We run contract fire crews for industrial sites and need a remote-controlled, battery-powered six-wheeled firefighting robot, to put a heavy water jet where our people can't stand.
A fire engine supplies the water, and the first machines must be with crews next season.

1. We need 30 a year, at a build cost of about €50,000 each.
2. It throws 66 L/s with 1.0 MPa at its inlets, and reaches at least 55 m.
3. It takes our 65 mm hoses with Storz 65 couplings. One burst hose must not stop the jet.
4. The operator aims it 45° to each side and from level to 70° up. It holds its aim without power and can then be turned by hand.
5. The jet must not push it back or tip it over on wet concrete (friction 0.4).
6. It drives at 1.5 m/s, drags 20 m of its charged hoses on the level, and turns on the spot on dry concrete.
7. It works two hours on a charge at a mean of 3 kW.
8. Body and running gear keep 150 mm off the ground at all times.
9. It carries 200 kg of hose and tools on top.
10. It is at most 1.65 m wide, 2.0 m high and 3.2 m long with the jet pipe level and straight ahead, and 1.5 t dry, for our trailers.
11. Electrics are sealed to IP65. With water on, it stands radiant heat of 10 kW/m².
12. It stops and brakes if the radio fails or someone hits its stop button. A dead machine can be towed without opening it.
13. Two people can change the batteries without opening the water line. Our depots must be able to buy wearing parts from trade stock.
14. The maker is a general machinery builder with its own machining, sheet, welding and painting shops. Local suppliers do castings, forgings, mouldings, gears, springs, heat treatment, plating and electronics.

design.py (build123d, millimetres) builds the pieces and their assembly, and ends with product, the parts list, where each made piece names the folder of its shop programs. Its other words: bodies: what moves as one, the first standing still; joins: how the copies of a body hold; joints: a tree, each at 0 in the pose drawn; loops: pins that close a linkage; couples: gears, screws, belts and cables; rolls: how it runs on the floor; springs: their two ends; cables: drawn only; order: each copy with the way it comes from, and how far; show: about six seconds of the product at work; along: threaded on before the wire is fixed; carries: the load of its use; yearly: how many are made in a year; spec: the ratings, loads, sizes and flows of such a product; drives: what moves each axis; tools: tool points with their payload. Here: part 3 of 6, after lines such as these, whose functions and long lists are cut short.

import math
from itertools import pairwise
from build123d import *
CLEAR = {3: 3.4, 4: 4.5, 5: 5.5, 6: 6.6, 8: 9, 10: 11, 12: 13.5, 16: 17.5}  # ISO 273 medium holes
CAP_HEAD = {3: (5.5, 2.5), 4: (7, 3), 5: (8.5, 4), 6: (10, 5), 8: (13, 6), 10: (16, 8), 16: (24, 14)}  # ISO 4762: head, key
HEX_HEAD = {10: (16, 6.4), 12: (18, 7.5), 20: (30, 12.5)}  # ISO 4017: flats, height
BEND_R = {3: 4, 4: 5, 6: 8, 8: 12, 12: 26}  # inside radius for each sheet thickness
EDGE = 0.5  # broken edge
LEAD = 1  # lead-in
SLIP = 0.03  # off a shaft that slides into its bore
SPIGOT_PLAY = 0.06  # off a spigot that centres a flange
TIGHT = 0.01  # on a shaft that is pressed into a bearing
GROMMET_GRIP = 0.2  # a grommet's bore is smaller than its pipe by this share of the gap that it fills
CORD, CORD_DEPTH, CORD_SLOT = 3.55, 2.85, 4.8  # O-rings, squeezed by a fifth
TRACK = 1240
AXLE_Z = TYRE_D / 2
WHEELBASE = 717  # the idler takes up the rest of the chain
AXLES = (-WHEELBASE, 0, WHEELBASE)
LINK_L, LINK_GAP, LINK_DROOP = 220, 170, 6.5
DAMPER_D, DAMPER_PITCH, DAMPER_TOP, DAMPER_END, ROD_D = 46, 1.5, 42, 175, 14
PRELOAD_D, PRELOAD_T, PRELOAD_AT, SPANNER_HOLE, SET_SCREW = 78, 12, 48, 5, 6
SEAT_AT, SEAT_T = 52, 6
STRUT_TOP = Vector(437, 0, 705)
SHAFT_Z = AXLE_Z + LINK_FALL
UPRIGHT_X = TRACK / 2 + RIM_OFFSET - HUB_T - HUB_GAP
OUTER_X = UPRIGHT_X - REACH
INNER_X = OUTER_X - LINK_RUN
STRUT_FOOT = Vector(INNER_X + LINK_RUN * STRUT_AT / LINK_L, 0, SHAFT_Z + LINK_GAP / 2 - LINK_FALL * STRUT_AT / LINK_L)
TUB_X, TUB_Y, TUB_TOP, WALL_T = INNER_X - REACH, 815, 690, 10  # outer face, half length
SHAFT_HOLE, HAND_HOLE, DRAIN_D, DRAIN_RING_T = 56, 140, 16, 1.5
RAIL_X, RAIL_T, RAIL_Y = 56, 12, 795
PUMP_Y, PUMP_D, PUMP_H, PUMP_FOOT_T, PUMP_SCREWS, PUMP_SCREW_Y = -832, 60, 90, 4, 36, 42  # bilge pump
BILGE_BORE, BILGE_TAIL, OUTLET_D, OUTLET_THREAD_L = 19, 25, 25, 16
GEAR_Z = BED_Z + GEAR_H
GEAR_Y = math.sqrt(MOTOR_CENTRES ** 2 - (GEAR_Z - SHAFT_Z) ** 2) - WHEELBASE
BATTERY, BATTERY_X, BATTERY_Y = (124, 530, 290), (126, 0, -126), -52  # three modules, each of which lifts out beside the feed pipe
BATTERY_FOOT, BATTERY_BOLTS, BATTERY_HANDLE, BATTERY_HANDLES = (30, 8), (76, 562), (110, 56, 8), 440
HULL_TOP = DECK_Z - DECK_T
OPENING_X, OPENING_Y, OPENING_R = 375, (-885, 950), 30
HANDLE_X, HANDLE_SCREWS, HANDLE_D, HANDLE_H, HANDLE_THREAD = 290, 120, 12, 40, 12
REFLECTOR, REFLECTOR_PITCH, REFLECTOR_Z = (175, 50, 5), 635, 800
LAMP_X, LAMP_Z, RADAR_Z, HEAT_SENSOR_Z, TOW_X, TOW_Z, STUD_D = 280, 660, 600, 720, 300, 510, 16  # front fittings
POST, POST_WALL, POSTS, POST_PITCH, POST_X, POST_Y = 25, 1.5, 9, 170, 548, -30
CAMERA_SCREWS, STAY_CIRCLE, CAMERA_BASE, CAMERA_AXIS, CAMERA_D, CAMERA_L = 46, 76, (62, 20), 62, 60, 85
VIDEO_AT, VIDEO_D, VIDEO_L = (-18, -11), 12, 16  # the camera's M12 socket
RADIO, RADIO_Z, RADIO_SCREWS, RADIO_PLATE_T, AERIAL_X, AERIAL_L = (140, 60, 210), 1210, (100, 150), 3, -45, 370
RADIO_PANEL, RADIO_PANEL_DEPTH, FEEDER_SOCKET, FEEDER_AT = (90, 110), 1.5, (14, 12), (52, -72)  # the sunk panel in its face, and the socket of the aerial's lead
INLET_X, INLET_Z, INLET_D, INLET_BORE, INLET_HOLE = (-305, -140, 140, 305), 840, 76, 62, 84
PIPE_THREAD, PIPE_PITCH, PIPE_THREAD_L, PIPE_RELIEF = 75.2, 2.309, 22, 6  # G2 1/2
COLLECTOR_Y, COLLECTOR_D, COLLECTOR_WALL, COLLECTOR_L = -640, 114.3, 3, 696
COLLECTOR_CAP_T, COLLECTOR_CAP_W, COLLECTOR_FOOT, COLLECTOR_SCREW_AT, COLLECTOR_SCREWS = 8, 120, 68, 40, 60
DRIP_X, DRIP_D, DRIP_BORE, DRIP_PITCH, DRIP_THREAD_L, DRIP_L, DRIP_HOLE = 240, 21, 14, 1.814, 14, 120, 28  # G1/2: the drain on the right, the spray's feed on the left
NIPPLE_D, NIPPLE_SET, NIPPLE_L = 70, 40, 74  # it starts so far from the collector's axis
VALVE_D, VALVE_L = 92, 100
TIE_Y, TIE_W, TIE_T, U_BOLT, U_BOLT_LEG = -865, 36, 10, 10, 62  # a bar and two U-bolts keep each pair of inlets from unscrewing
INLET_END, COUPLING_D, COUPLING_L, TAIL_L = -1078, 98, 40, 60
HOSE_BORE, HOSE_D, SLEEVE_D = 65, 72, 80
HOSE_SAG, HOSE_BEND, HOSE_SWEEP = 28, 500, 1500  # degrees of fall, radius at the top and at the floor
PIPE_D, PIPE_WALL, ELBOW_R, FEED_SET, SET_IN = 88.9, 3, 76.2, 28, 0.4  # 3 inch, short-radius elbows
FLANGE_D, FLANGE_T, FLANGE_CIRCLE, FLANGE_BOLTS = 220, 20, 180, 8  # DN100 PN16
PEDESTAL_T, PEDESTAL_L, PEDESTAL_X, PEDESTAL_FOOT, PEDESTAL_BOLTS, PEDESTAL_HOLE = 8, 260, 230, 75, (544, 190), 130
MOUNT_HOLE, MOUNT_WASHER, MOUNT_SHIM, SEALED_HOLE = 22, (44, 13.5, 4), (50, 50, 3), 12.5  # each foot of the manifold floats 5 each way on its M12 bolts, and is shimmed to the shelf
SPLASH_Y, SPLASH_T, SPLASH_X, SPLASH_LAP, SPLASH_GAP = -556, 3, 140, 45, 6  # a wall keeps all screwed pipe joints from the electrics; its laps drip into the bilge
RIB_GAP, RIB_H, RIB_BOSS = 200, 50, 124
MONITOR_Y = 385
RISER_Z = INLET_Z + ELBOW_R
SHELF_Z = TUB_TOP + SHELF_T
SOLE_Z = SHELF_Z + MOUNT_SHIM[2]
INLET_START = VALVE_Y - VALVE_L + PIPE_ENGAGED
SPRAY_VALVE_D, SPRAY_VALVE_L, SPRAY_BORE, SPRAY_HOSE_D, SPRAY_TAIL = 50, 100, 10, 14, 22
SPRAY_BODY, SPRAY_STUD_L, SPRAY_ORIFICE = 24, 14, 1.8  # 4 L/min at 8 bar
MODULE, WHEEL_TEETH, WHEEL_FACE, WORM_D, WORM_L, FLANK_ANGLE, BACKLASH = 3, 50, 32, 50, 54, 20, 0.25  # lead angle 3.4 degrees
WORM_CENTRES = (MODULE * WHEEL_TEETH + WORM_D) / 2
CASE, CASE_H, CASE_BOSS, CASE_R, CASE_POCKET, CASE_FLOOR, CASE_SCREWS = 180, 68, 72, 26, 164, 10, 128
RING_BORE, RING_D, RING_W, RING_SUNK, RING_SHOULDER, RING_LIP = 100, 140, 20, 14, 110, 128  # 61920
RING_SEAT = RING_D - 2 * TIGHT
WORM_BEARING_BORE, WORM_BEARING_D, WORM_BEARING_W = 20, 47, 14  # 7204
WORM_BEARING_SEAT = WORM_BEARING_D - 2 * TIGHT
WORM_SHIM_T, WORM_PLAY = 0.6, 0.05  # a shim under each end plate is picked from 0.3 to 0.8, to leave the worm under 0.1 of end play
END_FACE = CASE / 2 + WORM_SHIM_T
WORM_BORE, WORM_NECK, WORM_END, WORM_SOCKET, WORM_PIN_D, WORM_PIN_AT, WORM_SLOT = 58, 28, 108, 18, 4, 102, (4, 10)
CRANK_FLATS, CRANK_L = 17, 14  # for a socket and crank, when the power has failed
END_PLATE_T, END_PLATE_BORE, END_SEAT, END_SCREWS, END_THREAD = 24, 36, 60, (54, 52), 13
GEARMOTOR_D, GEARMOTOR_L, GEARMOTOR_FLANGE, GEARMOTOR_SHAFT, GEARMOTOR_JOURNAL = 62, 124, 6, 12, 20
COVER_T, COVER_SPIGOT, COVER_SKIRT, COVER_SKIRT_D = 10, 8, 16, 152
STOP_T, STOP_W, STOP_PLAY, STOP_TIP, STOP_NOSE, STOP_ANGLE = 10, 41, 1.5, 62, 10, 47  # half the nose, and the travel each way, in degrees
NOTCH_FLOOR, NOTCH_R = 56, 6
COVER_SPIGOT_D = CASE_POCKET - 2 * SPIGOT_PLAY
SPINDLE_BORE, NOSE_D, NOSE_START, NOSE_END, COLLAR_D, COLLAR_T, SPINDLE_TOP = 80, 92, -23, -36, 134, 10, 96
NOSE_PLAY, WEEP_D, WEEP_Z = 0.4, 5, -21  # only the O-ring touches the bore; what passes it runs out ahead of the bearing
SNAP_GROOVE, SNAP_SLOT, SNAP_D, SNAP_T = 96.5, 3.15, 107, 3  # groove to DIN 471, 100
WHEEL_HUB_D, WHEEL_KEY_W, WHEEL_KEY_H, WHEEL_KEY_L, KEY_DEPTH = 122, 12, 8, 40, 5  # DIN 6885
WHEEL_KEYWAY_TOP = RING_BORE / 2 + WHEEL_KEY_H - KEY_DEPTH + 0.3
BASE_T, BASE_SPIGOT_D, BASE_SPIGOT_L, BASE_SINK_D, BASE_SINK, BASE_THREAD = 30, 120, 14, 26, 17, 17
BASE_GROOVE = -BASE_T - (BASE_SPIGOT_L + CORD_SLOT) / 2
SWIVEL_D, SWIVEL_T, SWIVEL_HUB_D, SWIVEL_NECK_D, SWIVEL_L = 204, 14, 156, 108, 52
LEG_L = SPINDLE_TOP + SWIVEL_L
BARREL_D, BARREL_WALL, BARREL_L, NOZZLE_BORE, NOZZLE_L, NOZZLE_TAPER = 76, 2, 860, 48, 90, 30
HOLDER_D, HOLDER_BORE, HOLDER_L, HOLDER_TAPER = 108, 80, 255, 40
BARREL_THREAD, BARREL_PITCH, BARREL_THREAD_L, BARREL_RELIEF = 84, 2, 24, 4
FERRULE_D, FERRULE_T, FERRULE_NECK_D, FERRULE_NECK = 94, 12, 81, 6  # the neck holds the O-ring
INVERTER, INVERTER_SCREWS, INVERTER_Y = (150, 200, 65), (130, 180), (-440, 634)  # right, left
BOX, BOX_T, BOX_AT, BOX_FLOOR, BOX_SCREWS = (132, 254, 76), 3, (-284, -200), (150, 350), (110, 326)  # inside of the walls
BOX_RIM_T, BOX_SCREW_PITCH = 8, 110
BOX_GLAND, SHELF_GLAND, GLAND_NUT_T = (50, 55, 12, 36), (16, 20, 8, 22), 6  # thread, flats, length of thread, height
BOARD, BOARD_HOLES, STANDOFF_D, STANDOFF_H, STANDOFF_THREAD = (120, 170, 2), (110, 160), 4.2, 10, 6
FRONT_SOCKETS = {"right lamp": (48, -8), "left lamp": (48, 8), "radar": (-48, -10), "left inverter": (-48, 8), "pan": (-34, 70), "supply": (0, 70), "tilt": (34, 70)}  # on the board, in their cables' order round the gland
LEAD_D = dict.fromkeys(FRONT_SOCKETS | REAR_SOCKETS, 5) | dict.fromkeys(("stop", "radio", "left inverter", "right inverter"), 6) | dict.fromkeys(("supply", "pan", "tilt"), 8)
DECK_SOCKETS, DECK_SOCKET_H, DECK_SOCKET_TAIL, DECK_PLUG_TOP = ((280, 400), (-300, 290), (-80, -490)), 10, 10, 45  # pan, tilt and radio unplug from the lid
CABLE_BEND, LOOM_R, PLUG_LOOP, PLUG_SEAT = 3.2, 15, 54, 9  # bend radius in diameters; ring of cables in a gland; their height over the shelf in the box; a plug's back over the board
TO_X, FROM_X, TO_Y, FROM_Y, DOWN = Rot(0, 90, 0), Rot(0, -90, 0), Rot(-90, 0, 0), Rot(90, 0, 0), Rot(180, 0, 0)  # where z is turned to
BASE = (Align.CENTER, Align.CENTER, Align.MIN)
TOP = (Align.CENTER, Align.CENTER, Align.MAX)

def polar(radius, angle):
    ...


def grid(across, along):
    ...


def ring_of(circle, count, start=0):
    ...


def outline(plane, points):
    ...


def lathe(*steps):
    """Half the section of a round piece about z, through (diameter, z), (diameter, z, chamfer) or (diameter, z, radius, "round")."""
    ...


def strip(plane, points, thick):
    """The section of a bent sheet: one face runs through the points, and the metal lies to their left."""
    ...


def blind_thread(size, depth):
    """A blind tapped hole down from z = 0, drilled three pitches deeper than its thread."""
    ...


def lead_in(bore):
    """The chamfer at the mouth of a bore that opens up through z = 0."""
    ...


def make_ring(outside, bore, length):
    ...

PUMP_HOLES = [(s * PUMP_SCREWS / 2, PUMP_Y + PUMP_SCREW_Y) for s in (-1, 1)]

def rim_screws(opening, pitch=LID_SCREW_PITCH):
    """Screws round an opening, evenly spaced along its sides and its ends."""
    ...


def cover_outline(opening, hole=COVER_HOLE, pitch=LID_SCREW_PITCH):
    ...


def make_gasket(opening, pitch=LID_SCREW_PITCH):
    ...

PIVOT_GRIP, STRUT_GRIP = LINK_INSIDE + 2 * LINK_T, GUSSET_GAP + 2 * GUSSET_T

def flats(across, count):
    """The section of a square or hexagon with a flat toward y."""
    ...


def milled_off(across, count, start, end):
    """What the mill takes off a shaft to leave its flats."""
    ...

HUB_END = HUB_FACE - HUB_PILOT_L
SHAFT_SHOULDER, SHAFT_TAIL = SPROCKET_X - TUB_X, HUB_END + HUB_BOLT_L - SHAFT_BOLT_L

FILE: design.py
def make_collector_cap():  # it closes the tube's end and stands on the shelf
    sole, half = SOLE_Z - INLET_Z, COLLECTOR_CAP_W / 2
    with BuildPart() as cap:
        extrude(strip(Plane.XZ, [(-COLLECTOR_FOOT, sole), (COLLECTOR_CAP_T, sole), (COLLECTOR_CAP_T, half)], COLLECTOR_CAP_T), half, both=True)
        fillet(cap.edges().filter_by(Axis.X).group_by(Axis.Z)[-1], half - 10)
        with Locations([(-COLLECTOR_SCREW_AT, s * COLLECTOR_SCREWS / 2) for s in (-1, 1)]):
            Hole(MOUNT_HOLE / 2)
    return cap.part


def make_drain_pipe():  # G1/2
    with BuildPart() as pipe:
        revolve(lathe((DRIP_BORE, 0), (DRIP_D, 0), (DRIP_D, DRIP_L, LEAD), (DRIP_BORE, DRIP_L)), Axis.Z)
    return pipe.part


def pipe_thread(end, way):
    """A G2 1/2 end at z = end with its relief, from the inside out; way is 1 if the end looks along z."""
    root, shoulder = PIPE_THREAD - 4, end - way * (PIPE_THREAD_L + PIPE_RELIEF)
    return [(root, shoulder), (root, shoulder + way * PIPE_RELIEF), (PIPE_THREAD, shoulder + way * PIPE_RELIEF), (PIPE_THREAD, end, 1.5), (INLET_BORE, end, EDGE)]


def make_inlet_nipple():
    with BuildPart() as nipple:
        revolve(lathe((INLET_BORE, 0, EDGE), (NIPPLE_D, 0, EDGE), (NIPPLE_D, NIPPLE_L - PIPE_THREAD_L), *pipe_thread(NIPPLE_L, 1)[2:]), Axis.Z)
    return nipple.part


INLET_L = INLET_START - INLET_END


def make_inlet_pipe():
    with BuildPart() as pipe:
        revolve(lathe(*pipe_thread(0, -1)[::-1], (INLET_D, PIPE_THREAD_L + PIPE_RELIEF), (INLET_D, INLET_L - PIPE_THREAD_L - PIPE_RELIEF), *pipe_thread(INLET_L, 1)), Axis.Z)
    return pipe.part


INLET_PAIR, U_BOLT_SPAN = INLET_X[1] - INLET_X[0], INLET_D + U_BOLT


def make_inlet_tie_bar():
    with BuildPart() as bar:
        with BuildSketch():
            RectangleRounded(INLET_PAIR + U_BOLT_SPAN + TIE_W, TIE_W, TIE_T)
            with Locations(ring_of(INLET_PAIR, 2)), Locations(ring_of(U_BOLT_SPAN, 2)):
                SlotCenterToCenter(2, CLEAR[U_BOLT], mode=Mode.SUBTRACT)
        extrude(amount=TIE_T)
    return bar.part


def make_feed_pipe():
    return make_ring(PIPE_D, PIPE_D - 2 * PIPE_WALL, MONITOR_Y - ELBOW_R - COLLECTOR_Y - FEED_SET)


def make_splash_plate():  # the middle of the splash wall, about the feed pipe's axis
    with BuildPart() as plate:
        with Locations((0, SHELF_Z - INLET_Z)):
            Box(2 * (SPLASH_X + SPLASH_LAP), HULL_TOP - SHELF_Z, SPLASH_T, align=(Align.CENTER, Align.MIN, Align.MIN))
        Hole((PIPE_D + SET_IN) / 2)
    return plate.part


def make_monitor_leg():
    return make_ring(PIPE_D, PIPE_D - 2 * PIPE_WALL, LEG_L)


FLANGE_HOLES = ring_of(FLANGE_CIRCLE, FLANGE_BOLTS, 180 / FLANGE_BOLTS)


def riser_steps(stock=0):
    """The stock on face, bore and floor comes off after welding."""
    top, bore, seat = FLANGE_T + stock, BASE_SPIGOT_D - 2 * stock, FLANGE_T - BASE_SPIGOT_L - 1 + stock
    return [(SPINDLE_BORE, 0, EDGE), (FLANGE_D, 0, LEAD), (FLANGE_D, top, LEAD + stock), (bore, top, 1.5), (bore, seat), (SPINDLE_BORE, seat)]


def make_riser_flange():
    with BuildPart() as flange:
        revolve(lathe(*riser_steps()), Axis.Z)
        with Locations(FLANGE_HOLES):
            Hole(16 / 2)  # M16
    return flange.part


def make_pedestal():
    top, toe = RISER_Z - SOLE_Z - PEDESTAL_T, PEDESTAL_X + PEDESTAL_FOOT
    inside = PEDESTAL_X - PEDESTAL_T
    with BuildPart() as pedestal:
        extrude(strip(Plane.XZ, [(-toe, 0), (-inside, 0), (-inside, top), (inside, top), (inside, 0), (toe, 0)], PEDESTAL_T), PEDESTAL_L / 2, both=True)
        Hole(PEDESTAL_HOLE / 2)
        with Locations(grid(*PEDESTAL_BOLTS)):
            Hole(MOUNT_HOLE / 2)
    return pedestal.part


def make_pedestal_rib():  # about the feed pipe's axis
    top = ELBOW_R - PEDESTAL_T
    with BuildPart() as rib:
        with BuildSketch() as face:
            with Locations((0, top)):
                Rectangle(2 * (PEDESTAL_X - PEDESTAL_T), RIB_H, align=(Align.CENTER, Align.MAX))
            chamfer(face.vertices().group_by(Axis.Y)[-1], BEND_R[PEDESTAL_T])
            Circle(RIB_BOSS / 2)
            Circle((PIPE_D + SET_IN) / 2, mode=Mode.SUBTRACT)
        extrude(amount=PEDESTAL_T / 2, both=True)
    return rib.part


# ---------------------------------------------------------------- monitor

CASE_HOLES = grid(CASE_SCREWS, CASE_SCREWS)
WORM_Z = CASE_H / 2
UPPER_RING_Z = CASE_H - COVER_SKIRT
KEY_Z = (RING_W - RING_SUNK + UPPER_RING_Z) / 2
WEEP = Pos(0, 0, WEEP_Z) * FROM_X
COVER_TOP = CASE_H + COVER_T
COLLAR_Z = COVER_TOP + 1
STOP_HOLES, PLAIN_HOLES = CASE_HOLES[::2], CASE_HOLES[1::2]
GREASE_POINT = Pos(0, WORM_CENTRES + CASE_BOSS / 2, WORM_Z) * TO_Y
NOSE_GROOVE = (NOSE_START + NOSE_END - CORD_SLOT) / 2 - 1


def swivel_socket(end):
    """The bore that takes the lower bearing and the spindle's nose, from the face at z = 0 down to the end."""
    return [(RING_D, 0, EDGE), (RING_D, -RING_SUNK), (RING_LIP, -RING_SUNK), (RING_LIP, NOSE_START - 1), (NOSE_D, NOSE_START - 1, 1.5), (NOSE_D, NOSE_END - 1), (SPINDLE_BORE, NOSE_END - 1), (SPINDLE_BORE, end)]


def make_monitor_base():
    end, spigot, root = -BASE_T - BASE_SPIGOT_L, BASE_SPIGOT_D - SPIGOT_PLAY, BASE_SPIGOT_D - 2 * CORD_DEPTH
    with BuildPart() as base:
        revolve(lathe(*swivel_socket(end), (spigot, end, LEAD), (spigot, BASE_GROOVE), (root, BASE_GROOVE), (root, BASE_GROOVE + CORD_SLOT), (spigot, BASE_GROOVE + CORD_SLOT),
                      (spigot, -BASE_T), (FLANGE_D, -BASE_T, LEAD), (FLANGE_D, 0, 2)), Axis.Z)
        with Locations(FLANGE_HOLES):
            CounterBoreHole(CLEAR[16] / 2, BASE_SINK_D / 2, BASE_SINK)
        with Locations(CASE_HOLES):
            add(blind_thread(8, BASE_THREAD), mode=Mode.SUBTRACT)
        with Locations(WEEP):
            Cylinder(WEEP_D / 2, FLANGE_D, align=BASE, mode=Mode.SUBTRACT)
    return base.part


def make_swivel_flange():
    hub, neck = NOSE_START - 9, NOSE_END - 7
    with BuildPart() as flange:
        revolve(lathe(*swivel_socket(-SWIVEL_L), (PIPE_D, -SWIVEL_L, LEAD), (PIPE_D, neck), (SWIVEL_NECK_D, neck, 4), (SWIVEL_NECK_D, hub), (SWIVEL_HUB_D, hub, 4), (SWIVEL_HUB_D, -SWIVEL_T),
                      (SWIVEL_D, -SWIVEL_T, LEAD), (SWIVEL_D, 0, LEAD)), Axis.Z)
        with Locations(CASE_HOLES):
            Hole(8 / 2)  # M8
        with Locations(WEEP):
            Cylinder(WEEP_D / 2, SWIVEL_D, align=BASE, mode=Mode.SUBTRACT)
    return flange.part


def case_outline():
    """The housing in plan: a rounded square, and the worm's boss toward y."""
    with BuildSketch() as plan:
        with Locations((0, -CASE / 2)):
            Rectangle(CASE, CASE / 2 + WORM_CENTRES + CASE_BOSS / 2, align=(Align.CENTER, Align.MIN))
        fillet(plan.vertices().group_by(Axis.Y)[0], CASE_R)
    return plan.sketch


def make_worm_housing():
    ends = [Pos(s * CASE / 2, WORM_CENTRES, WORM_Z) * way for s, way in ((1, TO_X), (-1, FROM_X))]
    with BuildPart() as housing:
        extrude(case_outline(), CASE_H)
        with Locations((0, 0, CASE_H)):
            CounterBoreHole(RING_SEAT / 2, CASE_POCKET / 2, CASE_H - CASE_FLOOR)
            add(lead_in(CASE_POCKET), mode=Mode.SUBTRACT)
        with Locations(CASE_HOLES):
            Hole(CLEAR[8] / 2)
        with Locations(ends):
            CounterBoreHole(WORM_BORE / 2, END_SEAT / 2, WORM_BEARING_W + LEAD, CASE / 2)
            with Locations(grid(*END_SCREWS[::-1])):
                add(blind_thread(5, END_THREAD), mode=Mode.SUBTRACT)
            add(lead_in(END_SEAT), mode=Mode.SUBTRACT)
        with Locations(DOWN):
            add(lead_in(RING_SEAT), mode=Mode.SUBTRACT)
        with Locations(GREASE_POINT):
            Hole(6 / 2, CASE_BOSS / 2)  # M6
    return housing.part


def make_worm_cover():
    with BuildPart() as cover:
        with BuildSketch():
            RectangleRounded(CASE, CASE, CASE_R)
        extrude(amount=COVER_T)
        Cylinder(COVER_SPIGOT_D / 2, COVER_SPIGOT, align=TOP)
        Cylinder(COVER_SKIRT_D / 2, COVER_SKIRT, align=TOP)
        with Locations(Pos(0, 0, -COVER_SKIRT) * DOWN):
            CounterBoreHole(RING_LIP / 2, RING_SEAT / 2, RING_W)
            add(lead_in(RING_SEAT), mode=Mode.SUBTRACT)
        with Locations((0, 0, COVER_T)):
            add(lead_in(RING_LIP), mode=Mode.SUBTRACT)
        with Locations(CASE_HOLES):
            Hole(CLEAR[8] / 2)
    return cover.part


def make_stop_bar():  # its nose stands in the notch of the spindle's collar
    with BuildPart() as bar:
        with BuildSketch():
            RectangleRounded(CASE, CASE, CASE_R)
            with Locations((0, STOP_W)):
                Rectangle(CASE, CASE, mode=Mode.SUBTRACT)
            Circle(COLLAR_D / 2 + STOP_PLAY, mode=Mode.SUBTRACT)
            Polygon(*[polar(r, s * STOP_NOSE - 90) for r, s in ((STOP_TIP, -1), (CASE / 2, -1), (CASE / 2, 1), (STOP_TIP, 1))], align=None)
            with Locations(STOP_HOLES):
                Circle(CLEAR[8] / 2, mode=Mode.SUBTRACT)
        extrude(amount=STOP_T)
    return bar.part


END_SPIGOT_D = END_SEAT - SPIGOT_PLAY


def make_worm_end_plate():
    with BuildPart() as plate:
        Box(CASE_H, CASE_BOSS, END_PLATE_T, align=BASE)
        Cylinder(END_SPIGOT_D / 2, WORM_BEARING_W, align=TOP)
        with Locations(Pos(0, 0, -WORM_BEARING_W) * DOWN):
            CounterBoreHole(END_PLATE_BORE / 2, WORM_BEARING_SEAT / 2, WORM_BEARING_W)
            add(lead_in(WORM_BEARING_SEAT), mode=Mode.SUBTRACT)
        with Locations((0, 0, END_PLATE_T)):
            add(lead_in(END_PLATE_BORE), mode=Mode.SUBTRACT)
        with Locations(grid(*END_SCREWS[::-1])):
            Hole(CLEAR[5] / 2)
    return plate.part


def make_worm_shim():
    with BuildPart() as shim:
        Box(CASE_H, CASE_BOSS, WORM_SHIM_T, align=BASE)
        Hole((END_SEAT + EDGE) / 2)
        with Locations(grid(*END_SCREWS[::-1])):
            Hole(CLEAR[5] / 2)
    return shim.part


def collar_notch():
    half = STOP_ANGLE + STOP_NOSE
    with BuildSketch() as notch:
        Polygon((0, 0), *[polar(COLLAR_D, s * half - 90) for s in (-1, 0, 1)], align=None)
        Circle(COLLAR_D / 2 + NOTCH_R, mode=Mode.INTERSECT)
        Circle(NOTCH_FLOOR, mode=Mode.SUBTRACT)
        fillet(notch.vertices().sort_by_distance((0, 0, 0))[:2], NOTCH_R)
    return notch.sketch


def make_spindle():
    nose, root, seat, snap = NOSE_D - NOSE_PLAY, NOSE_D - 2 * CORD_DEPTH, RING_BORE - 0.01, -RING_SUNK - SNAP_SLOT
    with BuildPart() as spindle:
        revolve(lathe((SPINDLE_BORE, NOSE_END, EDGE), (nose, NOSE_END, LEAD), (nose, NOSE_GROOVE), (root, NOSE_GROOVE), (root, NOSE_GROOVE + CORD_SLOT), (nose, NOSE_GROOVE + CORD_SLOT),
                      (nose, NOSE_START), (seat, NOSE_START, LEAD), (seat, snap), (SNAP_GROOVE, snap), (SNAP_GROOVE, -RING_SUNK), (seat, -RING_SUNK), (seat, UPPER_RING_Z + RING_W),
                      (RING_SHOULDER, UPPER_RING_Z + RING_W, EDGE), (RING_SHOULDER, COLLAR_Z), (COLLAR_D, COLLAR_Z, EDGE), (COLLAR_D, COLLAR_Z + COLLAR_T, EDGE), (PIPE_D, COLLAR_Z + COLLAR_T),
                      (PIPE_D, SPINDLE_TOP, LEAD), (SPINDLE_BORE, SPINDLE_TOP)), Axis.Z)
        with BuildSketch(Plane.YZ.offset(RING_BORE / 2 - KEY_DEPTH)):
            with Locations((0, KEY_Z)):
                SlotOverall(WHEEL_KEY_L, WHEEL_KEY_W, rotation=90)
        extrude(amount=WHEEL_KEY_H, mode=Mode.SUBTRACT)
        with BuildSketch(Plane.XY.offset(COLLAR_Z)):
            add(collar_notch())
        extrude(amount=COLLAR_T, mode=Mode.SUBTRACT)
    return spindle.part


WORM_LEAD, WORM_TIP, WORM_ROOT = math.pi * MODULE, WORM_D + 2 * MODULE, WORM_D - 2.4 * MODULE
FLANK = math.tan(math.radians(FLANK_ANGLE))
WORM_GROOVE = WORM_LEAD / 2 - (WORM_D - WORM_ROOT) * FLANK  # width at the root
WORM_SHOULDER, WORM_FILLET = END_FACE - WORM_BEARING_W - WORM_PLAY / 2, 3

def flank_point(side, reach, z):
    """Radius and angle of the point on the wheel that meets the worm's flank at height z, so far from the worm's axis toward the wheel's."""
    pitch, depth, radius = MODULE * WHEEL_TEETH / 2, reach - WORM_D / 2, math.hypot(reach, z)
    along = side * (WORM_LEAD / 4 + BACKLASH / 2 - (radius - WORM_D / 2) * FLANK) + MODULE / 2 * math.atan2(z, reach)
    contact = depth / (side * FLANK * reach / radius + MODULE / 2 * z / radius ** 2)
    return math.hypot(pitch - depth, contact), math.degrees(math.atan2(contact, pitch - depth) - (contact - along) / pitch)


def tooth_gap(z):
    """The room between two teeth of the throated wheel at height z, about x."""
    tip, floor = (math.sqrt(radius ** 2 - z ** 2) for radius in (WORM_TIP / 2, WORM_TIP / 2 + 0.2 * MODULE))
    rim = WORM_D / 2 - 1.6 * MODULE
    with BuildSketch(Plane.XY.offset(z)) as gap:
        left, right = ([flank_point(side, reach, z) for reach in (tip, (tip + rim) / 2, rim)] for side in (1, -1))
        with BuildLine():
            for flank in (left, right):
                ThreePointArc(*[polar(*point) for point in flank])
            Line(polar(*left[-1]), polar(*right[-1]))
            Polyline(polar(*left[0]), polar(WORM_CENTRES - floor, left[0][1]), polar(WORM_CENTRES - floor, right[0][1]), polar(*right[0]))
        make_face()
    return gap.sketch


def make_worm_wheel():  # the worm's axis lies in z = 0; its play is in the bore, as the spindle's size is that of the bearings
    low, high, half = RING_W - RING_SUNK - WORM_Z, UPPER_RING_Z - WORM_Z, WHEEL_FACE / 2
    bore, boss, outside = RING_BORE + SPIGOT_PLAY, RING_SHOULDER + 1, MODULE * (WHEEL_TEETH + 3)
    gap = loft([tooth_gap((half + EDGE) * k / 3) for k in range(-3, 4)])
    with BuildPart() as wheel:
        revolve(lathe((bore, low, EDGE), (boss, low), (boss, low + 2), (WHEEL_HUB_D, low + 2, EDGE), (WHEEL_HUB_D, -half), (outside, -half), (outside, half), (boss, half), (boss, high), (bore, high, EDGE)), Axis.Z)
        Torus(WORM_CENTRES, WORM_D / 2 - MODULE, mode=Mode.SUBTRACT)
        with PolarLocations(0, WHEEL_TEETH, 90):
            add(gap, mode=Mode.SUBTRACT)
        Box(WHEEL_KEYWAY_TOP, WHEEL_KEY_W, CASE_H, align=(Align.MIN, Align.CENTER, Align.CENTER), mode=Mode.SUBTRACT)
    return wheel.part


def worm_steps(stock=0):
    journal = WORM_BEARING_BORE + TIGHT + stock
    end = [(WORM_TIP, WORM_L / 2, 2), (WORM_NECK, WORM_L / 2, WORM_FILLET, "round"), (WORM_NECK, WORM_SHOULDER), (journal, WORM_SHOULDER), (journal, WORM_END, LEAD)]
    floor, pilot = WORM_END - WORM_SOCKET, GEARMOTOR_SHAFT - 2
    return [(0, -WORM_END), *[(d, -z, *edge) for d, z, *edge in end[::-1]], *end, (GEARMOTOR_SHAFT, WORM_END, EDGE), (GEARMOTOR_SHAFT, floor), (pilot, floor), (pilot, floor - 1), (0, floor - 1 - 0.3 * pilot)]


def make_worm():  # one start, right hand; a ridge points along x at z = 0
    flank = (WORM_TIP + 1 - WORM_ROOT) / 2 * FLANK
    section = outline(Plane.XZ, [(WORM_ROOT / 2, -WORM_GROOVE / 2), (WORM_TIP / 2 + 0.5, -WORM_GROOVE / 2 - flank), (WORM_TIP / 2 + 0.5, WORM_GROOVE / 2 + flank), (WORM_ROOT / 2, WORM_GROOVE / 2)])
    turn = sweep(section, Helix(WORM_LEAD, WORM_LEAD, WORM_D / 2), is_frenet=True)
    with BuildPart() as worm:
        revolve(lathe(*worm_steps()), Axis.Z)
        for k in range(-4, 5):
            with Locations((0, 0, (k - 0.5) * WORM_LEAD)):
                add(turn, mode=Mode.SUBTRACT)
        with Locations((0, 0, WORM_END)):
            Box(WORM_NECK, *WORM_SLOT, align=TOP, mode=Mode.SUBTRACT)  # takes the pin in the motor's shaft
        add(milled_off(CRANK_FLATS, 6, -WORM_END, CRANK_L - WORM_END), mode=Mode.SUBTRACT)
    return worm.part


def make_barrel_ferrule():
    bore = BARREL_D - 2 * BARREL_WALL
    with BuildPart() as ferrule:
        revolve(lathe((bore, -FERRULE_T), (PIPE_D, -FERRULE_T, LEAD), (PIPE_D, -FERRULE_T / 2), (FERRULE_D, -FERRULE_T / 2, EDGE), (FERRULE_D, 0, EDGE), (FERRULE_NECK_D, 0),
                      (FERRULE_NECK_D, FERRULE_NECK), (BARREL_THREAD, FERRULE_NECK), (BARREL_THREAD, BARREL_THREAD_L, 1.5), (bore, BARREL_THREAD_L, LEAD)), Axis.Z)
    return ferrule.part


def make_barrel_holder():
    depth, mouth = BARREL_THREAD_L + BARREL_RELIEF, FERRULE_NECK_D + 2 * CORD_DEPTH
    socket = [(mouth, 0, EDGE), (mouth, FERRULE_NECK), (BARREL_THREAD, FERRULE_NECK), (BARREL_THREAD, depth), (BARREL_THREAD + 1, depth), (BARREL_THREAD + 1, depth + BARREL_RELIEF), (HOLDER_BORE, depth + BARREL_RELIEF)]
    with BuildPart() as holder:
        revolve(lathe(*socket[::-1], (HOLDER_D, 0, 5), (HOLDER_D, HOLDER_L - HOLDER_TAPER), (HOLDER_D - 12, HOLDER_L), *[(d, HOLDER_L - z, *edge) for d, z, *edge in socket]), Axis.Z)
    return holder.part


def make_barrel_tube():
    return make_ring(BARREL_D, BARREL_D - 2 * BARREL_WALL, BARREL_L)


def make_nozzle():
    with BuildPart() as nozzle:
        revolve(lathe((BARREL_D - 2 * BARREL_WALL, 0), (BARREL_D, 0), (BARREL_D, NOZZLE_L - NOZZLE_TAPER), (NOZZLE_BORE + 12, NOZZLE_L, 2), (NOZZLE_BORE, NOZZLE_L), (NOZZLE_BORE, NOZZLE_L - 20)), Axis.Z)
    return nozzle.part


# ---------------------------------------------------------------- water fittings and monitor parts that are bought

def make_weld_elbow(angle, wall=PIPE_WALL):
    """It starts at the origin along z and bends toward x."""
    with BuildPart() as elbow:
        with BuildSketch():
            Circle(PIPE_D / 2)
            Circle(PIPE_D / 2 - wall, mode=Mode.SUBTRACT)
        revolve(axis=Axis((ELBOW_R, 0, 0), (0, 1, 0)), revolution_arc=angle)
    return elbow.part


def make_o_ring(groove_d):
    """With its cord round; the groove squeezes it."""
    with BuildPart() as ring:
        Torus((groove_d + CORD_DEPTH) / 2, CORD / 2)
    return ring.part


def make_check_valve_body():
    """From its outlet at z = 0 back to its inlet."""
    with BuildPart() as body:
        revolve(lathe((PIPE_THREAD, 0), (VALVE_D - 6, 0, 1), (VALVE_D - 6, 18), (VALVE_D, 22), (VALVE_D, VALVE_L - 22), (VALVE_D - 6, VALVE_L - 18), (VALVE_D - 6, VALVE_L, 1), (PIPE_THREAD, VALVE_L),
                      (PIPE_THREAD, VALVE_L - PIPE_THREAD_L), (INLET_BORE - 4, VALVE_L - PIPE_THREAD_L), (INLET_BORE - 4, VALVE_L - 28), (VALVE_D - 6, VALVE_L - 28), (VALVE_D - 6, PIPE_THREAD_L + 3),
                      (INLET_BORE, PIPE_THREAD_L + 3), (INLET_BORE, PIPE_THREAD_L), (PIPE_THREAD, PIPE_THREAD_L)), Axis.Z)
        with Locations((0, 0, PIPE_THREAD_L + 3)):
            Box(VALVE_D - 4, 4, 10, align=BASE)  # the bridge that guides the stem
            Cylinder(7, 20, align=BASE)
            Cylinder(4.05, 20, align=BASE, mode=Mode.SUBTRACT)
    return body.part


VALVE_LIFT = 22


def make_check_valve_disc():
    """Drawn open, as the flow holds it."""
    face = VALVE_L - 28 - VALVE_LIFT
    with BuildPart() as disc:
        revolve(lathe((0, face - 45), (8, face - 45), (8, face - 5), (INLET_BORE + 2, face - 5), (INLET_BORE + 2, face), (0, face)), Axis.Z)
    return disc.part


def make_u_bolt():
    """Round a pipe along y, with its legs up."""
    with BuildPart() as bolt:
        with BuildSketch(), Locations((U_BOLT_SPAN / 2, 0)):
            Circle(U_BOLT / 2)
        revolve(axis=Axis.Y, revolution_arc=180)
        with Locations(ring_of(U_BOLT_SPAN, 2)):
            Cylinder(U_BOLT / 2, U_BOLT_LEG, align=BASE)
    return bolt.part


def make_drain_valve():
    """Shut, as the pressure holds it; the pipe enters at z = 0."""
    socket = DRIP_THREAD_L + 2
    with BuildPart() as valve:
        revolve(lathe((DRIP_D, 0), (26, 0), (26, 42, 2), (10, 42), (10, 30), (0, 30), (0, socket), (DRIP_D, socket)), Axis.Z)
        with BuildSketch():
            add(flats(27, 6))
            Circle(DRIP_D / 2, mode=Mode.SUBTRACT)
        extrude(amount=12)
    return valve.part


def make_spray_valve():
    """Shut, as it is without current; the pipe enters at z = 0, and the coil lies round the passage."""
    socket, end, bore = DRIP_THREAD_L + 2, SPRAY_VALVE_L + SPRAY_TAIL, SPRAY_BORE - 2
    with BuildPart() as valve:
        revolve(lathe((0, socket), (SPRAY_VALVE_D, socket, 3), (SPRAY_VALVE_D, SPRAY_VALVE_L, 3), (SPRAY_BORE, SPRAY_VALVE_L), (SPRAY_BORE, end), (bore, end), (bore, SPRAY_VALVE_L), (0, SPRAY_VALVE_L)), Axis.Z)
        with BuildSketch():
            add(flats(27, 6))
            Circle(DRIP_D / 2, mode=Mode.SUBTRACT)
        extrude(amount=socket)
    return valve.part


def make_spray_nozzle(*tails):
    """Its body stands on z = 0, with a hose tail each of these ways; it sprays toward -z."""
    bore = SPRAY_BORE - 2
    with BuildPart() as nozzle:
        Box(SPRAY_BODY, SPRAY_BODY, SPRAY_BODY, align=BASE)
        Cylinder(STUD_D / 2, SPRAY_STUD_L, align=TOP)
        with Locations((0, 0, SPRAY_BODY / 2)):
            with Locations(*tails):
                Cylinder(SPRAY_BORE / 2, SPRAY_BODY / 2 + SPRAY_TAIL, align=BASE)
                Cylinder(bore / 2, SPRAY_BODY / 2 + SPRAY_TAIL, align=BASE, mode=Mode.SUBTRACT)
            Cylinder(bore / 2 - 1, SPRAY_BODY / 2 + SPRAY_STUD_L - 2, align=TOP, mode=Mode.SUBTRACT)
        Cylinder(SPRAY_ORIFICE / 2, SPRAY_STUD_L, align=TOP, mode=Mode.SUBTRACT)
    return nozzle.part


def make_storz_inlet():  # the bayonet lugs are left out
    with BuildPart() as half:
        revolve(lathe((PIPE_THREAD, 0), (COUPLING_D - 14, 0), (COUPLING_D, 18), (COUPLING_D, COUPLING_L, 2), (INLET_BORE, COUPLING_L), (INLET_BORE, PIPE_THREAD_L), (PIPE_THREAD, PIPE_THREAD_L)), Axis.Z)
    return half.part


def make_storz_tail():
    with BuildPart() as half:
        revolve(lathe((HOSE_BORE - 7, 0), (COUPLING_D, 0, 2), (COUPLING_D, 16, 4), (HOSE_BORE, 16), (HOSE_BORE, 16 + TAIL_L, 2), (HOSE_BORE - 7, 16 + TAIL_L)), Axis.Z)
        with Locations((0, 0, 2)), PolarLocations(COUPLING_D / 2, 4, 45):
            Box(8, 10, 10, align=BASE)  # spanner ribs
    return half.part


def hose_path():
    """From the coupling along z, sagging toward -y until it lies on the floor."""
    sag = math.radians(HOSE_SAG)
    fall = INLET_Z - HOSE_D / 2 - 2 - (HOSE_BEND + HOSE_SWEEP) * (1 - math.cos(sag))
    with BuildLine(Plane.ZY) as path:
        start = Line((0, 0), (TAIL_L + 10, 0))
        bend = JernArc(start @ 1, start % 1, HOSE_BEND, -HOSE_SAG)
        slope = Line(bend @ 1, bend @ 1 + bend % 1 * (fall / math.sin(sag)))
        JernArc(slope @ 1, slope % 1, HOSE_SWEEP, HOSE_SAG)
    return path.wire()


def make_fire_hose():
    with BuildPart() as hose:
        with BuildSketch():
            Circle(HOSE_D / 2)
            Circle(HOSE_BORE / 2, mode=Mode.SUBTRACT)
        sweep(path=hose_path())
    return hose.part


def make_gearmotor_case():
    with BuildPart() as case:
        Box(CASE_H, CASE_BOSS, GEARMOTOR_FLANGE, align=BASE)
        revolve(lathe((0, -3), (END_PLATE_BORE - SPIGOT_PLAY, -3), (END_PLATE_BORE - SPIGOT_PLAY, 0), (GEARMOTOR_D, 0), (GEARMOTOR_D, 48), (GEARMOTOR_D - 2, 48), (GEARMOTOR_D - 2, GEARMOTOR_L, 3), (0, GEARMOTOR_L)), Axis.Z)
        with Locations(grid(*END_SCREWS[::-1])):
            Hole(CLEAR[5] / 2)
        Cylinder(GEARMOTOR_SHAFT / 2 + 0.05, 2 * GEARMOTOR_JOURNAL, mode=Mode.SUBTRACT)
    return case.part


def make_gearmotor_shaft():
    pin = WORM_PIN_AT - END_FACE - END_PLATE_T
    with BuildPart() as shaft:
        revolve(lathe((0, pin - 10), (GEARMOTOR_SHAFT - SLIP, pin - 10, EDGE), (GEARMOTOR_SHAFT - SLIP, GEARMOTOR_JOURNAL), (0, GEARMOTOR_JOURNAL)), Axis.Z)
        with Locations(Pos(0, 0, pin) * TO_Y):
            Hole(WORM_PIN_D / 2)
    return shaft.part


# ---------------------------------------------------------------- control box and board

BOX_LID_HOLES = rim_screws(BOX[:2], BOX_SCREW_PITCH)
GLAND_Z, BOX_TOP = BOX_T + BOX[2] / 2, BOX_T + BOX[2] + BOX_RIM_T


def make_control_box():  # its floor, with the feet outside the walls
    with BuildPart() as floor:
        with BuildSketch():
            RectangleRounded(*BOX_FLOOR, 8)
        extrude(amount=BOX_T)
        with Locations(grid(*BOX_SCREWS)):
            Hole(CLEAR[6] / 2)
        with Locations(grid(*BOARD_HOLES)):
            Hole(STANDOFF_D / 2)  # blind clinch standoffs
    return floor.part


def make_control_box_wall():  # one end and one side; two are welded into a ring
    side, end = BOX[0] / 2, BOX[1] / 2
    with BuildPart() as wall:
        extrude(strip(Plane.XY, [(-side - BOX_T, end), (side, end), (side, -end)], BOX_T), BOX[2], dir=(0, 0, 1))
        with Locations(Pos(0, end, BOX[2] / 2) * TO_Y):
            Hole(BOX_GLAND[0] / 2 + 0.2)
    return wall.part


def make_control_box_rim():
    with BuildPart() as rim:
        with BuildSketch():
            add(cover_outline(BOX[:2], 6, BOX_SCREW_PITCH))  # M6
            RectangleRounded(*BOX[:2], OPENING_R, mode=Mode.SUBTRACT)
        extrude(amount=BOX_RIM_T)
    return rim.part


def make_control_box_gasket():
    return make_gasket(BOX[:2], BOX_SCREW_PITCH)


def make_control_box_lid():
    with BuildPart() as lid:
        extrude(cover_outline(BOX[:2], pitch=BOX_SCREW_PITCH), BOX_T)
        Hole(STUD_D / 2 + 0.2)  # for its breather
    return lid.part


def make_control_board():
    with BuildPart() as board:
        Box(*BOARD, align=BASE)
        with Locations(grid(*BOARD_HOLES)):
            Hole(3.2 / 2)
        with Locations(FRONT_SOCKETS["supply"]), Locations((0, -3.2)), GridLocations(16, 0, 2, 1):
            Hole(3 / 2)  # pegs of the Mega-Fit supply socket
    return board.part


# ---------------------------------------------------------------- electrics and fittings that are bought

BATTERY_POSTS, BATTERY_BUS = [(24, -10), (24, 110)], (24, -150)  # plus, minus; the CAN socket
INVERTER_POSTS = [(-25, -60 + 30 * k) for k in range(5)]  # U, V, W, minus, plus
POST_H, INVERTER_SOCKET_X = 14, 35


def make_battery():
    """One module, with its two handles folded down."""
    wide, deep, rod = BATTERY_HANDLE
    with BuildPart() as battery:
        Box(*BATTERY, align=BASE)
        fillet(battery.edges().filter_by(Axis.Z), 6)
        Box(BATTERY[0] - 12, BATTERY[1] + 2 * BATTERY_FOOT[0], BATTERY_FOOT[1], align=BASE)
        with Locations(grid(*BATTERY_BOLTS)):
            Hole(CLEAR[12] / 2)
        with Locations((0, 0, BATTERY[2])), Locations(*BATTERY_POSTS, BATTERY_BUS):
            Cylinder(12, POST_H, align=BASE)
        with BuildSketch(Plane.XY.offset(BATTERY[2])), Locations(ring_of(BATTERY_HANDLES, 2, 90)):
            RectangleRounded(wide, deep, 2 * rod)
            RectangleRounded(wide - 2 * rod, deep - 2 * rod, rod, mode=Mode.SUBTRACT)
        extrude(amount=rod)
    return battery.part


def make_inverter():
    with BuildPart() as inverter:
        Box(*INVERTER[:2], 8, align=BASE)
        Box(INVERTER[0] - 10, INVERTER[1] - 44, INVERTER[2], align=BASE)
        chamfer(inverter.edges().group_by(Axis.Z)[-1], 4)
        with Locations(grid(*INVERTER_SCREWS)):
            Hole(CLEAR[6] / 2)
        with Locations((0, 0, INVERTER[2])):
            with Locations(INVERTER_POSTS):
                Cylinder(9, POST_H, align=BASE)
            with Locations((INVERTER_SOCKET_X, 0)):
                Box(24, 60, POST_H, align=BASE)  # keyed signal socket
    return inverter.part


def make_footed_unit(size, screws, posts):
    """A sealed block between two screw feet, with its terminals on top."""
    with BuildPart() as unit:
        with BuildSketch():
            RectangleRounded(*size[:2], min(size[:2]) / 4)
        extrude(amount=size[2])
        with BuildSketch():
            SlotCenterToCenter(screws, 18, rotation=90)
        extrude(amount=8)
        with Locations(ring_of(screws, 2, 90)):
            Hole(CLEAR[6] / 2)
        with Locations((0, 0, size[2])), Locations(posts):
            Cylinder(8, POST_H, align=BASE)
    return unit.part


def make_switch_body():
    """A 22 mm panel switch: the collar stands on z = 0."""
    with BuildPart() as body:
        revolve(lathe((0, -20), (22, -20), (22, 0), (29.5, 0), (29.5, 11, 1), (14.1, 11), (14.1, -2), (0, -2)), Axis.Z)
    return body.part


def make_switch_contacts():
    with BuildPart() as block:
        Box(30, 40, 34, align=TOP)
        Hole(22 / 2 - 2 * TIGHT, 6)  # it is pushed on to the switch's tail
    return block.part


def make_stop_head():
    with BuildPart() as head:
        revolve(lathe((0, 3), (14, 3), (14, 20), (40, 20, 2), (40, 32), (28, 39), (0, 39)), Axis.Z)
    return head.part


def make_switch_key():
    with BuildPart() as key:
        with Locations((0, 0, -2)):
            Cylinder(7, 16, align=BASE)
        with BuildSketch(Plane.YZ):
            with Locations((0, 26)):
                RectangleRounded(24, 28, 6)
        extrude(amount=2, both=True)
    return key.part


def make_stud_fitting(d, height, edge, stud=STUD_D, length=14):
    """A round lamp, aerial or socket on a threaded stud; it stands on z = 0."""
    with BuildPart() as fitting:
        Cylinder(d / 2, height, align=BASE)
        fillet(fitting.edges().sort_by(Axis.Z)[-1], edge)
        Cylinder(stud / 2, length, align=TOP)
    return fitting.part


def make_towing_eye():
    with BuildPart() as eye:  # DIN 580 M16
        Cylinder(17.5, 13, align=BASE)
        with Locations(Pos(0, 0, 30) * TO_Y):
            Torus(24.5, 7)
        split(bisect_by=Plane.XY)
        Cylinder(STUD_D / 2, 27, align=TOP)
    return eye.part


def make_deck_plug():
    """As it stands on its socket, from the lid up."""
    with BuildPart() as plug:
        revolve(lathe((0, DECK_SOCKET_H), (24, DECK_SOCKET_H, LEAD), (24, DECK_SOCKET_H + 12, LEAD), (20, DECK_SOCKET_H + 12), (20, DECK_PLUG_TOP, 4), (0, DECK_PLUG_TOP)), Axis.Z)
    return plug.part


def make_hatch_handle():
    end = HANDLE_SCREWS / 2
    with BuildPart() as handle:
        with BuildLine(Plane.YZ) as bow:
            FilletPolyline((-end, 0), (-end, HANDLE_H), (end, HANDLE_H), (end, 0), radius=1.5 * HANDLE_D)
        with BuildSketch(), Locations((0, -end)):
            Circle(HANDLE_D / 2)
        sweep(path=bow.wire())
        with Locations(ring_of(HANDLE_SCREWS, 2, 90)):
            Cylinder(6 / 2, HANDLE_THREAD, align=BASE, mode=Mode.SUBTRACT)  # M6
    return handle.part


def make_bilge_pump():
    with BuildPart() as pump:
        revolve(lathe((0, 0), (PUMP_D, 0), (PUMP_D, PUMP_H, 3), (BILGE_BORE, PUMP_H), (BILGE_BORE, PUMP_H + BILGE_TAIL, LEAD), (0, PUMP_H + BILGE_TAIL)), Axis.Z)
        Box(PUMP_SCREWS + 16, PUMP_SCREW_Y + 10, PUMP_FOOT_T, align=(Align.CENTER, Align.MIN, Align.MIN))
        with Locations((0, -PUMP_Y)), Locations(PUMP_HOLES):
            Hole(CLEAR[6] / 2)
    return pump.part


def make_bilge_outlet():
    """With its flap shut; the flange stands on z = 0."""
    end = -OUTLET_THREAD_L - BILGE_TAIL
    with BuildPart() as outlet:
        revolve(lathe((BILGE_BORE - 4, end), (BILGE_BORE, end, EDGE), (BILGE_BORE, -OUTLET_THREAD_L), (OUTLET_D, -OUTLET_THREAD_L, LEAD), (OUTLET_D, 0), (42, 0), (42, 6, 2), (0, 6), (0, 4), (BILGE_BORE - 4, 4)), Axis.Z)
    return outlet.part


def make_grommet(hole, bore, wall):
    with BuildPart() as grommet:
        revolve(lathe((bore, -3), (hole + 4, -3), (hole + 4, 0), (hole, 0), (hole, wall), (hole + 8, wall), (hole + 8, wall + 3), (bore, wall + 3)), Axis.Z)
    return grommet.part


def make_pipe_grommet(hole, pipe, wall):
    return make_grommet(hole, pipe - GROMMET_GRIP * (hole - pipe), wall)


def loom(sockets):
    """Where the cable of each of these sockets lies in its gland."""
    return dict(zip(sockets, ring_of(2 * LOOM_R, len(sockets))))


def make_cable_gland(size, across, tail, height, leads):
    """It stands on z = 0, on its own O-ring; the rubber insert under its cap has one hole for each lead."""
    with BuildPart() as gland:
        revolve(lathe((0, -tail), (size, -tail, LEAD), (size, 0), (across - 1, 0), (across - 1, height, across / 10), (0, height)), Axis.Z)
        with BuildSketch(Plane.XY, Plane.XY.offset(height / 2)):
            add(flats(across, 6))
        extrude(amount=height / 5)
        with Locations((0, 0, height / 2)):
            Cylinder(size / 2 - 3, height / 2 + tail, align=TOP, mode=Mode.SUBTRACT)
        for name, place in leads.items():
            with Locations(place):
                Hole(LEAD_D[name] / 2)
    return gland.part


def make_tube_plug(size):
    inside = size - 2 * POST_WALL
    with BuildPart() as plug:
        with BuildSketch():
            RectangleRounded(size, size, 2 * POST_WALL)
        extrude(amount=4)
        fillet(plug.faces().sort_by(Axis.Z)[-1].edges(), 1.6)
        with BuildSketch():
            RectangleRounded(inside, inside, POST_WALL)
            Rectangle(inside - 5, inside - 5, mode=Mode.SUBTRACT)
        extrude(amount=-13)
    return plug.part


def make_screw_plug():  # DIN 910 M16 x 1.5
    with BuildPart() as plug:
        revolve(lathe((0, -12), (DRAIN_D, -12, LEAD), (DRAIN_D, 0), (21, 0), (21, 3, EDGE), (0, 3)), Axis.Z)
        extrude(flats(17, 6), 9)
    return plug.part


def make_reflector():
    with BuildPart() as reflector:
        with BuildSketch():
            RectangleRounded(*REFLECTOR[:2], 4)
        extrude(amount=REFLECTOR[2])
    return reflector.part


def make_radio():
    """Its back lies on z = 0, and y is up."""
    with BuildPart() as radio:
        with BuildSketch():
            RectangleRounded(RADIO[0], RADIO[2], 8)
        extrude(amount=RADIO[1])
        chamfer(radio.edges().group_by(Axis.Z)[-1], 3)
        with BuildSketch(Plane.XY.offset(RADIO[1])):
            RectangleRounded(*RADIO_PANEL, 6)
        extrude(amount=-RADIO_PANEL_DEPTH, mode=Mode.SUBTRACT)
        with Locations((*FEEDER_AT, RADIO[1])):
            Cylinder(FEEDER_SOCKET[0] / 2, FEEDER_SOCKET[1], align=BASE)
        with Locations([Pos(p) * DOWN for p in grid(*RADIO_SCREWS)]):
            Hole(2.5, 10)  # M5
    return radio.part


def make_whip_aerial():
    with BuildPart() as aerial:
        revolve(lathe((0, 0), (20, 0), (20, 30), (12, 75), (5, 80), (5, AERIAL_L - 16), (12, AERIAL_L - 14), (12, AERIAL_L, 3), (0, AERIAL_L)), Axis.Z)
    return aerial.part


def make_camera_base():
    with BuildPart() as base:
        Cylinder(CAMERA_BASE[0] / 2, CAMERA_BASE[1], align=BASE)
        with Locations([Pos(p) * DOWN for p in ring_of(CAMERA_SCREWS, 3, -90)]):
            Hole(2, 9)  # M4
        with Locations(VIDEO_AT):
            Cylinder(VIDEO_D / 2, VIDEO_L, align=TOP)
        with Locations((0, 0, CAMERA_BASE[1])):
            Hole(10.05, 12)
    return base.part


def make_camera_yoke():
    floor = CAMERA_BASE[1] + 0.1
    with BuildPart() as yoke:
        with BuildSketch(Plane.YZ):
            with Locations((0, floor)):
                Rectangle(40, CAMERA_AXIS - floor, align=(Align.CENTER, Align.MIN))
            with Locations((0, CAMERA_AXIS)):
                Circle(20)
                Circle(6.05, mode=Mode.SUBTRACT)
        extrude(amount=CAMERA_D / 2 + 12, both=True)
        with Locations((0, 0, floor + 4)):
            Box(CAMERA_D + 2, 50, 2 * CAMERA_AXIS, align=BASE, mode=Mode.SUBTRACT)
            Cylinder(10, 15, align=TOP)
    return yoke.part


def make_camera():
    with BuildPart() as camera:
        with Locations(TO_Y):
            Cylinder(CAMERA_D / 2, CAMERA_L)
        chamfer(camera.edges().filter_by(GeomType.CIRCLE).sort_by(Axis.Y)[0], 18)
        with Locations(Pos(0, CAMERA_L / 2, 0) * TO_Y):
            Hole(CAMERA_D / 2 - 6, 5)  # the window under its hood
        with Locations(TO_X):
            Cylinder(6, CAMERA_D + 20)
    return camera.part


# ---------------------------------------------------------------- fasteners

def make_cap_screw(size, length):
    head, key = CAP_HEAD[size]
    with BuildPart() as screw:
        revolve(lathe((0, -length), (size, -length, 0.6 * min(1, size / 6)), (size, 0), (head, 0), (head, size, size / 10), (0, size)), Axis.Z)
        with BuildSketch(Plane.XY.offset(size)):
            RegularPolygon(key / 2, 6, major_radius=False)
        extrude(amount=-0.55 * size, mode=Mode.SUBTRACT)
    return screw.part


def make_button_screw(length):  # ISO 7380 M6
    with BuildPart() as screw:
        revolve(lathe((0, -length), (6, -length, 0.6), (6, 0), (10.5, 0), (10.5, 0.5), (9.3, 1.5), (7.2, 2.6), (4.6, 3.3), (0, 3.3)), Axis.Z)
        with BuildSketch(Plane.XY.offset(3.3)):
            RegularPolygon(2, 6, major_radius=False)
        extrude(amount=-2, mode=Mode.SUBTRACT)
    return screw.part


def make_set_screw(size, length):  # ISO 4026
    with BuildPart() as screw:
        revolve(lathe((0, -length), (size, -length, 0.6), (size, 0), (0, 0)), Axis.Z)
        extrude(flats(size / 2, 6), -0.6 * size, mode=Mode.SUBTRACT)
    return screw.part


def make_hex_bolt(size, length):
    across, height = HEX_HEAD[size]
    with BuildPart() as bolt:
        with BuildSketch():
            RegularPolygon(across / 2, 6, major_radius=False)
        extrude(amount=height)
        revolve(lathe((0, -length), (size, -length, 0.6), (size, 0), (0, 0)), Axis.Z)
    return bolt.part


def make_nut(size, across, height, collar=0):
    with BuildPart() as nut:
        with BuildSketch():
            RegularPolygon(across / 2, 6, major_radius=False)
        extrude(amount=height)
        if collar:
            Cylinder(across * 0.45, height + collar, align=BASE)
        Hole(size / 2)
    return nut.part


def make_blind_standoff():
    with BuildPart() as standoff:
        Cylinder(STANDOFF_D / 2, STANDOFF_H, align=BASE)
        with Locations((0, 0, STANDOFF_H)):
            Hole(3 / 2, STANDOFF_THREAD)  # M3
    return standoff.part


def make_slotted_shim():
    with BuildPart() as shim:
        Box(*MOUNT_SHIM, align=BASE)
        with BuildSketch(), Locations((MOUNT_SHIM[0] / 2, 0)):
            SlotCenterToCenter(MOUNT_SHIM[0], CLEAR[12])
        extrude(amount=MOUNT_SHIM[2], mode=Mode.SUBTRACT)
    return shim.part


def make_dowel(d, length):
    with BuildPart() as dowel:
        revolve(lathe((0, 0), (d, 0, d / 10), (d, length, d / 10), (0, length)), Axis.Z)
    return dowel.part


# ---------------------------------------------------------------- places

SIDES = [Rot(0, 0, 0), Rot(0, 0, 180)]  # the left side is the right one, turned round
CORNERS = [side * Pos(0, y, 0) for side in SIDES for y in AXLES]
CORNER_NAMES = ["right rear", "right middle", "right front", "left front", "left middle", "left rear"]
CARRIER, UPRIGHT, WHEEL = Pos(TUB_X, 0, SHAFT_Z) * TO_X, Pos(UPRIGHT_X, 0, AXLE_Z) * FROM_X, Pos(TRACK / 2, 0, AXLE_Z) * TO_X * Rot(0, 0, 180)
WHEEL_ENDS = [corner * end for corner in CORNERS for end in (CARRIER, UPRIGHT)]
CLOCKS = [Rot(0, 0, turn) for turn in (180, 0, 180) * 2]  # half a pitch between neighbouring sprockets
SHAFTS = [corner * CARRIER * clock for corner, clock in zip(CORNERS, CLOCKS)]
DROOP = Rot(0, LINK_DROOP, 0)
HALF_SHAFT = Pos(INNER_X, 0, SHAFT_Z) * DROOP * TO_X
LINKS = [Pos(INNER_X, 0, SHAFT_Z + LINK_GAP / 2) * DROOP, Pos(INNER_X, 0, SHAFT_Z - LINK_GAP / 2) * DROOP * DOWN]
PIVOTS = [Vector(x, 0, z + s * LINK_GAP / 2) for s in (1, -1) for x, z in ((INNER_X, SHAFT_Z), (OUTER_X, AXLE_Z))]
PIN_WAYS = [FROM_Y, FROM_Y, TO_Y] * 2  # the end pins go in from the middle of the robot
PIVOT_PINS = [corner * Pos(p) * way * Pos(0, 0, -PIVOT_GRIP / 2) for corner, way in zip(CORNERS, PIN_WAYS) for p in (*PIVOTS, STRUT_FOOT)]
STRUT_PINS = [corner * Pos(STRUT_TOP) * way * Pos(0, 0, -STRUT_GRIP / 2) for corner, way in zip(CORNERS, PIN_WAYS)]
LEAN = Rot(0, math.degrees(math.atan2(STRUT_TOP.X - STRUT_FOOT.X, STRUT_TOP.Z - STRUT_FOOT.Z)), 0)
DAMPER, ROD = Pos(STRUT_TOP) * LEAN * DOWN, Pos(STRUT_FOOT) * LEAN
PRELOAD_NUTS = [corner * DAMPER * Pos(0, 0, PRELOAD_AT) for corner in CORNERS]
PRELOAD_LOCKS = [nut * Pos(DAMPER_D / 2, 0, PRELOAD_T / 2) * TO_X for nut in PRELOAD_NUTS]
SPRING_SEATS = [corner * ROD * Pos(0, 0, SEAT_AT + SEAT_T) for corner in CORNERS]
AXLE_BOLTS = [corner * end * Pos(0, 0, z) * DOWN for end, z in ((CARRIER, SHAFT_TAIL), (UPRIGHT, HUB_END)) for corner in CORNERS]  # under their washers: shafts, then hubs
FLANGE_UNIT = Pos(RAIL_X, 0, SHAFT_Z) * TO_X * Rot(0, 0, -90)  # grease nipple up
ACROSS = Location(Plane.YZ)
MOTOR_SLOPE = math.degrees(math.atan2(GEAR_Z - SHAFT_Z, GEAR_Y + WHEELBASE))
